Electricians, pipe fitters and ventilation crews hang brackets from steel strut channel, often overhead and with one hand free. They need a strut channel nut. It gives an M10 thread anywhere along the channel and stays where it is put until the bolt goes in. It must go in from the open face without tools, whether the channel runs level, upright or overhead, and must not drop inside. One type should serve both channel depths. After the bolt is removed, it must come out the same way.

The bracket is flat, with an 11 to 14 mm hole, and is tightened with a hand spanner. The sites are dry and indoors. The nut is sold by the box at a low price, so cost counts as much as strength.

| Item | Target or limit |
|---|---|
| Channel (given) | 41.3 mm wide, 41.3 or 21 mm deep, wall 2.5 mm; mouth 22.2 mm, inside width 36.3 mm, lips turned in to 7 mm below the face |
| Thread (given) | ISO M10 x 1.5, 6H |
| Working pull along the bolt | 5 kN, no permanent bend |
| Resistance to sliding before bolting | at least 2 N |
| Depth behind the channel's face | at most 18 mm |
| Room on the face, once fitted | 50 mm along the channel, 41.3 mm across |
| Thickness left under the bracket | at most 1 mm |
| Thread off the centre of the bolt's way in | at most 0.5 mm |
| Mass | at most 35 g |
| Volume | 500,000 a year |
| Works cost | at most €0.35 |

The designer's answer:

**One nut for two channel depths**

The working pull is 5 kN, but tightening loads the nut harder. I want the clamp at about twice the pull, so that the joint stays closed. That is 10 kN, and with the usual friction factor it takes 0.2 x 10 mm x 10 kN = 20 N m. The nut spans the mouth and bears on the lip edges, which lie 11.1 to 13.6 mm from the bolt's axis.

Something must hold the nut up against the lips until the bolt arrives. A coil spring standing on the channel's floor is the obvious way. The floor lies 18.5 mm behind the face in the shallow channel and 38.8 mm in the deep one, so I would need two springs and two stock items. Each would also be an extra part to make and fit, which €0.35 hardly allows. I pinch the lips instead: steel teeth behind them, and plastic springs on the channel's face. The channel's depth then no longer matters, and the springs can be moulded into the retainer.

**Getting under the lips, and stopping there**

The nut goes in lengthwise and turns a quarter turn. At 19.2 mm wide it passes the 22.2 mm mouth easily. A rectangle of that width could be 30.8 mm long and still turn inside 36.3 mm, but nothing would stop it at square. I make it a parallelogram, 32 mm long with its ends 9° askew. The short diagonal, about 34.6 mm, swings past the walls. The long one, about 39.6 mm, does not, and its corners meet the walls at about 95°.

Across the front run two grooves, 24.7 mm apart, one for each lip. They are 4.3 mm wide at the face and about 3 mm at the floor. The flare lets a 2.5 mm lip enter even when the nut is 5° past square, and the sloping flanks then guide it back. The outer flanks also keep the lips from spreading under load. Five teeth in each groove, 0.5 mm high, run across the lip edge and resist sliding along the channel.

**How thick the steel must be**

The weakest section runs through the thread. The thread's load acts on average 3.2 mm from the centre line, so the lever to the middle of the lip is 12.35 - 3.2 = 9.15 mm. With 7.8 mm of thickness and 18.6 - 10 = 8.6 mm of steel beside the thread, the stress at 5 kN is 2500 x 9.15 / (8.6 x 7.8² / 6) = about 262 MPa. At 10 kN it is about 525 MPa, and with the whole working pull added to that, about 790 MPa.

Plain 460 MPa strip would therefore bend during tightening. I could go thicker instead, but with the whole pull added the stress falls below 460 MPa only from about 7.8 x √(790 / 460) = 10.2 mm. The extra 2.4 mm adds about 10 g of steel, which takes the product from 34 to 44 g, over the limit. Its end would also reach 19.2 mm, past the 18 mm allowed. At 6 mm the stress during tightening is near 890 MPa, and the whole pull would bring it to about 1,330 MPa. At 8 mm the product would be just too heavy. I settle on 7.8 mm in case-hardening steel 16MnCr5, whose hardened core can reach a yield of about 950 MPa in so thin a section; samples must confirm it. The thread is only 0.8 diameters long, but 10,000 / (π x 8.5 x 7.8) is 48 MPa of shear on a plain cylinder, so bending governs.

**A retainer that lets the nut go**

The retainer has a 45 x 34 x 0.8 mm flange, which cannot fall through the mouth and gives the fingers something to turn. A 21.5 mm boss pivots between the lips. A window across the boss holds the nut between two cheeks, which drive it round.

Each long edge of the flange carries an arched leaf spring with a 20 mm span and a 2 mm rise. On entry the arches lie over the mouth, unloaded. The turn swings them onto the channel's face. Once the teeth touch the lips, the flange stands 0.6 mm off the face, so each arch is pressed 1.4 mm. I estimate 15 N for the pair.

Two ribs, 20 mm long and 1.3 mm high, drop into the mouth at the end of the turn and hold it within a few degrees of square. Early in the turn they ride on the face and lift the nut about 1 mm too high to pass under the lips. Ramps on the nut's two leading corners draw it under.

Moulding the plastic round the nut would save an assembly step, but a fixed nut is wrong here. When the bracket presses the flange home, the teeth are still 0.6 mm short of the lips, and they need another 0.5 mm to sink in fully. The nut must move 1.1 mm without dragging on plastic. So it rests on two arched sills, 0.9 mm thick, each freed by a slit beneath. The sills press it back onto two pads that sit in notches in its back. When the bolt pulls, the sills give way, and there is 1.3 mm of travel before the nut reaches their roots. The pads also centre the thread.

**Making half a million**

Milling each nut would use up the price on machine time. I pierce the hole at core size and shear the blank from narrow strip. The ends are parallel, so one cut makes two of them. A closed die then coins grooves, teeth, ramps and notches, all less than a quarter of the thickness deep. Tapping follows, then a thin case, tumbling, zinc plating and baking.

The retainer is PA6. When moist it stands a few percent of strain, and the springs need that; a glass-filled grade could crack. It is moulded along the boss's axis, with two slides for the window. The arches are parted from the flange along their inner edges where the mould halves shut on each other at 3°. The cheeks end in a small lead-in, because a feather edge might not fill.

No parts are bought in. The installer supplies bolt and bracket.

For assembly the retainer is conditioned in moist air and laid in a nest. The finished nut, teeth toward the flange, is pushed lengthwise through the window while held 0.8 mm down on the sills. Released at the middle, it rises onto the pads.

**Against the brief**

- **Channel and thread:** met for the given channel. The boss has 0.35 mm a side in the mouth. In thinner-walled channel two plastic lugs at the boss's foot stop the turn instead of the steel corners.
- **5 kN pull:** met for the pull alone, at about 262 MPa against 950. On a bolt already at 20 N m, part of the pull adds to 525 MPa, and the hole's edge sees more than this average. That case is to be tested. The nut is 7.8 mm thick for its sake: even with the whole pull added, that gives 3 x 262 = about 790 MPa, while a 6 mm nut would have only 60 MPa in hand before any pull.
- **Sliding before bolting, 2 N:** to be tested. 15 N of pinch on two faces at a friction of 0.15 gives about 4.5 N.
- **Depth:** met, 16.8 mm.
- **Room on the face:** met, 45 x 34 mm.
- **Thickness under the bracket:** 0.8 mm for the flange. The arches are about 0.5 mm longer than their span, so whether they press fully flat is to be tested.
- **Thread centring:** met, about 0.1 mm of float each way.
- **Mass:** to be weighed. It is about 33.5 g with a plain 10 mm hole, and the thread's ridges add 0.8 g, which makes 34.3 g, barely under the limit. An 8 mm nut would bring it to 35.1 g.
- **Fitting and removal by hand, all positions:** to be tested. To remove it, unbolt, turn back and lift out.
- **Dry indoor use:** zinc and PA6 suit it; to be tested.
- **Volume:** both forming processes suit 500,000 a year.
- **Cost:** not costed. Stamping, built-in springs and a two-piece assembly serve it.

Some weak spots stay open. 20 N m is a ceiling, still to be printed on the box; a bolt tightened harder can bend the nut for good. Hand spanners show no torque and loads hang overhead, so the box is no safeguard. The nut bends from about 20 x 950 / 525 = 36 N m. A hand spanner can exceed even that. Either the buyer agrees to a torque-limiting spanner, which I have yet to ask, or the nut must be made thicker, for which the buyer would have to allow more than 35 g and perhaps more depth. Before release sample nuts must also be overtightened by hand: they must not crack and must still hold 5 kN. The flange stays in the joint and will creep, so the box must also ask for the torque to be checked later. The clamp left after creep is to be measured first; if it falls below the 5 kN pull, the flange needs steel inserts that carry the clamp to the lips. The slits end in sharp points, and the sills may take a set or crack there; I will look for this on first samples. The steel beside the pierced hole is 5.35 mm wide, nearly a third less than the strip's thickness, and needs the same look. The 2 mm boss wall may leave a sink mark on the thin flange. Only the end ring and thin cheeks back the loose nut, so the bolt must be started by hand.

design.py (build123d, millimetres) builds the pieces and their assembly, and ends with product, the parts list, where each made piece names the folder of its shop programs. Its other words: joins: how the copies of a body hold; order: each copy with the way it comes from, and how far; show: about six seconds of the product at work; stands: false if it is held, hung or bolted down; mounted: what a wall, door or bench holds; part_of: the larger machine; limbs: a latch, tab or flap that bends as part of its piece; carries: the load of its use; yearly: how many are made in a year; spec: the ratings, loads, sizes and flows of such a product; tools: tool points with their payload.

FILE: design.py
"""M10 channel nut for 41 mm strut, in a sprung plastic retainer."""
from math import atan, degrees, radians, tan

from build123d import *


# Strut channel 41.3 x 41.3 or 21: wall 2.5, mouth 22.2, inside width 36.3, lips turned in 7
MOUTH, LIP_T, LIP_DEPTH, LIP_PLAY = 22.2, 2.5, 7, 0.3

# Nut: a strut nut, 34 to 35 over its long corners, tapped ISO M10 x 1.5
NUT_L, NUT_W, NUT_T, NUT_CROWN, NUT_EDGE_R = 32, 19.2, 7.8, 0.3, 0.3
END_R, BREAK_BACK = 0.6, 0.5
ROLL_L, ROLL_DROP = 3, 0.4
SKEW = 9  # the short diagonal turns inside the channel, the long one stops on its walls
THREAD_D, THREAD_PITCH, LEAD_IN_D = 10, 1.5, 10.4
RATED_PULL, BOLT_PRELOAD = 5000, 10000  # the bolt is tightened to 20 N m at most
COIN_DRAFT = 5
GROOVE_W, GROOVE_DEPTH, GROOVE_FLANK = 4.3, 0.8, 40  # flared to take the lips at the turn's stop too
TEETH, TOOTH_PITCH, TOOTH_H, TOOTH_ROOT, TOOTH_FLANK = 5, 3.8, 0.5, 1, 50
RAMP_FROM, RAMP_ANGLE, RAMP_SWEEP = 10, 40, 9
TIP_FROM, TIP_ANGLE = 14.3, 15
NOTCH_Y, NOTCH_L, NOTCH_W = 9.2, 4.4, 2.4
NOTCH_DEPTH = 0.8

# Retainer
DRAFT, FINE_DRAFT, SHUT_OFF = 1, 0.5, 3
FLANGE_L, FLANGE_W, FLANGE_T, FLANGE_R = 45, 34, 0.8, 3.5
ARCH_SPAN, ARCH_W, ARCH_RISE = 20, 4.7, 2
RIB_X, RIB_L, RIB_W, RIB_H, RIB_R, RIB_END_R = 21, 20, 1, 1.3, 0.25, 0.8
PIP_X, PIP_D = 21.4, 2
BOSS_D, BORE_D = 21.5, 17.5  # turns in the strut's mouth
LUG_W, LUG_Y, ROOT_R = 5.8, 10.6, 0.2
RING_BORE, RING_T, RING_GAP = 14.5, 1.5, 0.2
PAD_W = 2
PAD_Y, PAD_RAMP = 9, 5
EJECTORS, EJECTOR_CIRCLE, EJECTOR_D, EJECTOR_DEPTH = 4, 17.7, 3.8, 0.1
WINDOW_W, CORNER_R = NUT_W + 0.2, 0.3
FLARE_Y, FLARE = 3.8, 20  # a small lead-in blunts the cheeks' edges so that they fill
NUT_TRAVEL, SILL_T = 1.3, 0.9  # the teeth meet the lips after 0.6 and are sunk to their roots after 1.1
SILL_R, SILL_RISE = 17, 1.6  # as moulded; the nut holds the crowns 0.2 down
SLIT_W, SLIT_TAPER = NUT_W, 15
SLIT_Y, SLIT_H = 3, 0.7

NUT_Z = FLANGE_T + LIP_DEPTH + LIP_PLAY
SILL_Z = NUT_Z - NUT_TRAVEL
SLIT_Z = SILL_Z - SILL_T - SLIT_H
PAD_Z = NUT_Z + NUT_T - NOTCH_DEPTH
RING_Z = NUT_Z + NUT_T + RING_GAP
HEIGHT = RING_Z + RING_T


def grooves():
    """The two toothed cross grooves that take the strut's lips."""
    with BuildPart() as seats:
        with BuildSketch():
            with GridLocations(0, MOUTH + LIP_T, 1, 2):
                Rectangle(NUT_L, GROOVE_W)
        extrude(amount=GROOVE_DEPTH, taper=GROOVE_FLANK)
        with BuildSketch(Plane.XZ):
            with Locations((0, GROOVE_DEPTH - TOOTH_H / 2)), GridLocations(TOOTH_PITCH, 0, TEETH, 1):
                Trapezoid(TOOTH_ROOT, TOOTH_H, TOOTH_FLANK, rotation=180)
        extrude(amount=NUT_L, both=True, mode=Mode.SUBTRACT)
    return seats.part


def make_nut():
    seats, flat, end = grooves(), NUT_W / 2 - NUT_CROWN, NUT_L / 2
    with BuildPart() as nut:
        # Strip with crowned, rolled edges
        with BuildSketch(Plane.XZ):
            with BuildLine():
                ThreePointArc((flat, 0), (NUT_W / 2, NUT_T / 2), (flat, NUT_T))
                Polyline((flat, NUT_T), (0, NUT_T), (0, 0), (flat, 0))
            make_face()
            mirror(about=Plane.YZ)
        extrude(amount=NUT_L, both=True)

        # Ends sheared askew: burnished to half the thickness, then broken; the blade rolls the far end over
        with BuildSketch(Plane.YZ) as sheared:
            with BuildLine():
                cut = Polyline((end, NUT_T - ROLL_DROP), (end, NUT_T / 2), (end - BREAK_BACK, 0), (BREAK_BACK - end, 0),
                               (-end, NUT_T / 2), (-end, NUT_T), (end - ROLL_L, NUT_T))
                TangentArc(cut @ 1, cut @ 0, tangent=(1, 0))
            make_face()
            fillet([v for v in sheared.vertices() if abs(v.X) > end - ROLL_L / 2], END_R)
        extrude(amount=NUT_W, dir=Vector(1, 0).rotate(Axis.Z, SKEW), both=True, mode=Mode.INTERSECT)
        fillet(nut.faces().filter_by(lambda f: abs(f.center().X) > flat).edges(), NUT_EDGE_R)

        # The grooves square the nut and keep the lips from spreading
        add(seats, mode=Mode.SUBTRACT)

        # Ramps on the two leading corners draw the nut under the lips as it turns
        for side in (0, 180):
            split(bisect_by=Plane(Rot(Z=side - RAMP_SWEEP) * Pos(X=RAMP_FROM) * Rot(Y=-RAMP_ANGLE)))

        # Beyond the grooves the face falls away toward the long corners
        for side in (0, 180):
            split(bisect_by=Plane(Rot(Z=side) * Pos(Y=TIP_FROM) * Rot(X=TIP_ANGLE)))

        # Notches in the back for the retainer's pads
        with BuildSketch(Plane.XY.offset(NUT_T)):
            with PolarLocations(NOTCH_Y, 2, start_angle=90):
                Rectangle(NOTCH_L, NOTCH_W)
        extrude(amount=-NOTCH_DEPTH, taper=COIN_DRAFT, mode=Mode.SUBTRACT)

        # Thread, with a lead-in at each mouth
        with Locations(Pos(0, 0, NUT_T), Rot(180, 0, 0)):
            CounterSinkHole(THREAD_D / 2, LEAD_IN_D / 2, counter_sink_angle=90)
    return nut.part


def bows(z):
    """The two blocks under the arcs that spring from height z in the flange's long edges."""
    half = ARCH_SPAN / 2
    shut_off = Plane.XZ.rotated((SHUT_OFF, 0, 0))
    shut_off.origin = (0, ARCH_W - FLANGE_W / 2, FLANGE_T)
    foot = z - FLANGE_T
    with BuildPart() as blocks:
        with BuildSketch(shut_off):
            with BuildLine():
                ThreePointArc((-half, foot), (0, foot + ARCH_RISE), (half, foot))
                Polyline((half, foot), (half, -ARCH_RISE), (-half, -ARCH_RISE), (-half, foot))
            make_face()
        extrude(amount=2 * ARCH_W, dir=(0, -1, 0))
        mirror(about=Plane.XZ)
    return blocks.part


def window():
    """The nut's way through the boss: the cheeks follow its crowned edges and flare at both mouths."""
    with BuildPart() as way:
        for y in (0, FLARE_Y, FLANGE_W):
            draft, flare = y * tan(radians(FINE_DRAFT)), max(y - FLARE_Y, 0) * tan(radians(FLARE))
            side, floor, roof = WINDOW_W / 2 + draft + flare, SILL_Z - draft, RING_Z + draft
            with BuildSketch(Plane.XZ.offset(y)) as outline:
                with BuildLine():
                    cheek = SagittaArc((side - NUT_CROWN, roof), (side - NUT_CROWN, floor), NUT_CROWN)
                    Polyline(cheek @ 1, (0, floor), (0, roof), cheek @ 0)
                make_face()
                mirror(about=Plane.YZ)
                fillet(outline.vertices(), CORNER_R)
        loft(ruled=True)
        mirror(about=Plane.XZ)
    return way.part


def openings():
    """The window less two arched sills and two pads, and the slits that let the sills spring."""
    way = window()
    with BuildPart() as gaps:
        # The slits run out to fine points at the cheeks
        with BuildSketch(Plane.XZ.offset(SLIT_Y)):
            with Locations((0, SLIT_Z + SLIT_H / 2)):
                Trapezoid(SLIT_W, SLIT_H, SLIT_TAPER, rotation=180)
        extrude(amount=BOSS_D / 2)
        mirror(about=Plane.XZ)
        add(way)

        # The nut rides on the sills alone: they press it onto the pads and give way to the bolt
        for z, taper, mode in ((SILL_Z, FINE_DRAFT, Mode.SUBTRACT), (SILL_Z - SILL_T, -FINE_DRAFT, Mode.ADD)):
            with BuildSketch(Plane.XZ):
                with Locations((0, z + SILL_RISE - SILL_R)):
                    Circle(SILL_R)
                split(bisect_by=Plane.ZX.offset(z - CORNER_R))
            extrude(amount=BOSS_D / 2, taper=taper, both=True, mode=mode)

        # The pads under the end ring snap into the nut's notches: a ramp outside, a square catch at the bore
        with BuildSketch(Plane.YZ):
            Polygon((-PAD_Y, PAD_Z), (PAD_Y, PAD_Z), (PAD_Y + PAD_RAMP, HEIGHT), (-PAD_Y - PAD_RAMP, HEIGHT),
                    align=None)
        extrude(amount=PAD_W / 2, both=True, mode=Mode.SUBTRACT)
    return gaps.part


def make_retainer():
    over, under, way = bows(FLANGE_T), bows(0), openings()
    back, top = Plane.XY.offset(FLANGE_T), Plane.XY.offset(HEIGHT)
    with BuildPart() as retainer:
        # Flange, with two arched leaf springs that pull the teeth against the strut's lips
        with BuildSketch() as outline:
            RectangleRounded(FLANGE_L, FLANGE_W, FLANGE_R)
        extrude(amount=FLANGE_T)
        add(over)
        add(under, mode=Mode.SUBTRACT)
        extrude(outline.sketch, amount=HEIGHT, mode=Mode.INTERSECT)

        # Ribs that drop into the strut's mouth after the quarter turn, each with an ejector pip
        with BuildSketch(back):
            with PolarLocations(RIB_X, 2):
                Rectangle(RIB_W, RIB_L)
        extrude(amount=RIB_H, taper=DRAFT)
        fillet(retainer.edges(Select.LAST).filter_by(Axis.X).group_by(Axis.Z)[-1], RIB_END_R)
        fillet(retainer.edges().filter_by(Axis.Y).group_by(Axis.Z)[-1], RIB_R)
        with BuildSketch(back):
            with PolarLocations(PIP_X, 2):
                Circle(PIP_D / 2)
        extrude(amount=RIB_H + EJECTOR_DEPTH, taper=DRAFT)

        # Boss; the two lugs at its foot end the turn in a channel too wide for the nut's corners
        with BuildSketch(back):
            Circle(BOSS_D / 2)
        extrude(amount=HEIGHT - FLANGE_T, taper=FINE_DRAFT)
        with BuildSketch(back):
            with PolarLocations(0, 2):
                Rectangle(LUG_W, LUG_Y, align=Align.MIN)
        extrude(amount=SLIT_Z - FLANGE_T, taper=FINE_DRAFT)
        fillet([e for e in retainer.edges().filter_by_position(Axis.Z, FLANGE_T - 0.01, FLANGE_T + 0.01)
                if max(abs(e.center().X), abs(e.center().Y)) < MOUTH / 2], ROOT_R)

        # Cross window, with its sills and pads
        add(way, mode=Mode.SUBTRACT)

        # Bolt passage through the boss and the end ring
        with BuildSketch():
            Circle(BORE_D / 2)
        extrude(amount=NUT_Z + NUT_T / 2, taper=FINE_DRAFT, mode=Mode.SUBTRACT)
        with BuildSketch(top):
            Circle(RING_BORE / 2)
        extrude(amount=-2 * RING_T, taper=DRAFT, mode=Mode.SUBTRACT)

        # Ejector seats on the end ring
        with BuildSketch(top):
            with PolarLocations(EJECTOR_CIRCLE / 2, EJECTORS):
                Circle(EJECTOR_D / 2)
        extrude(amount=-EJECTOR_DEPTH, mode=Mode.SUBTRACT)
    return retainer.part


if __name__ == "__main__":
    assembly = Compound(children=[
        Location((0, 0, 0)) * make_retainer(),  # Retainer-1
        Location((0, 0, NUT_Z)) * make_nut(),  # Nut-1
    ])

ARCH_SWING = round(degrees(atan(2 * ARCH_RISE / ARCH_SPAN)))
HALF_ARCHES = {f"{edge} arch {half}": (x, y)
               for edge, y in (("front", -1), ("rear", 1)) for half, x in (("left", -1), ("right", 1))}

product = {
    "name": "M10 strut channel nut with plastic retainer",
    "yearly": 500000,
    "pieces": {
        "Retainer": {"folder": "retainer", "material": "PA6", "finish": "#1c30f5 plastic"},
        "Nut": {"folder": "nut", "material": "case-hardening steel 16MnCr5", "finish": "zinc steel",
                "threads": [{"male": False, "d": THREAD_D, "pitch": THREAD_PITCH,
                             "from": [0, 0, 0], "to": [0, 0, NUT_T]}]},
    },
    "joins": [["Nut-1", "Retainer-1", "snap"]],
    # The nut is slid in pressed down on the sills, which then lift its notches onto the pads
    "order": [{"put": ["Retainer-1"]}, {"put": ["Nut-1"], "path": [[0, 0, -NOTCH_DEPTH], [0, -FLANGE_L, 0]]}],
    "limbs": [{"name": name, "of": "Retainer-1",
               "box": [[end(0, x * ARCH_SPAN / 2), end(y * (FLANGE_W / 2 - ARCH_W), y * FLANGE_W), end(-FLANGE_T, SLIT_Z)]
                       for end in (min, max)],
               "at": [x * ARCH_SPAN / 2, y * (FLANGE_W - ARCH_W) / 2, ARCH_RISE + FLANGE_T / 2],
               "axis": [0, -x, 0], "range": [0, ARCH_SWING]} for name, (x, y) in HALF_ARCHES.items()],
    "show": [{"move": dict.fromkeys(HALF_ARCHES, angle), "seconds": 1.5} for angle in (ARCH_SWING, 0, ARCH_SWING, 0)],
    "part_of": "strut channel framing",
    "stands": False,
    "mounted": ["Nut-1"],  # the strut's lips are pinched between its teeth and the arches
    "carries": [{"on": ["Nut-1"], "newtons": RATED_PULL, "way": [0, 0, -1]}],
    "spec": {
        "size": [FLANGE_L, FLANGE_W, round(HEIGHT, 1)],
        "grams": 34,
        "mates": [["Nut-1", "strut nut"], ["Nut-1", "M10"]],
        "loads": [{"on": "Nut-1", "newtons": pull, "way": [0, 0, -1], "at": [0, 0, NUT_Z + NUT_T / 2]}
                  for pull in (RATED_PULL, BOLT_PRELOAD)],
        "swap": {"pull": [0, 0, -1], "grip": "Retainer-1", "release": "unbolt, then a quarter turn back",
                 "live": False, "tools": True},
    },
}
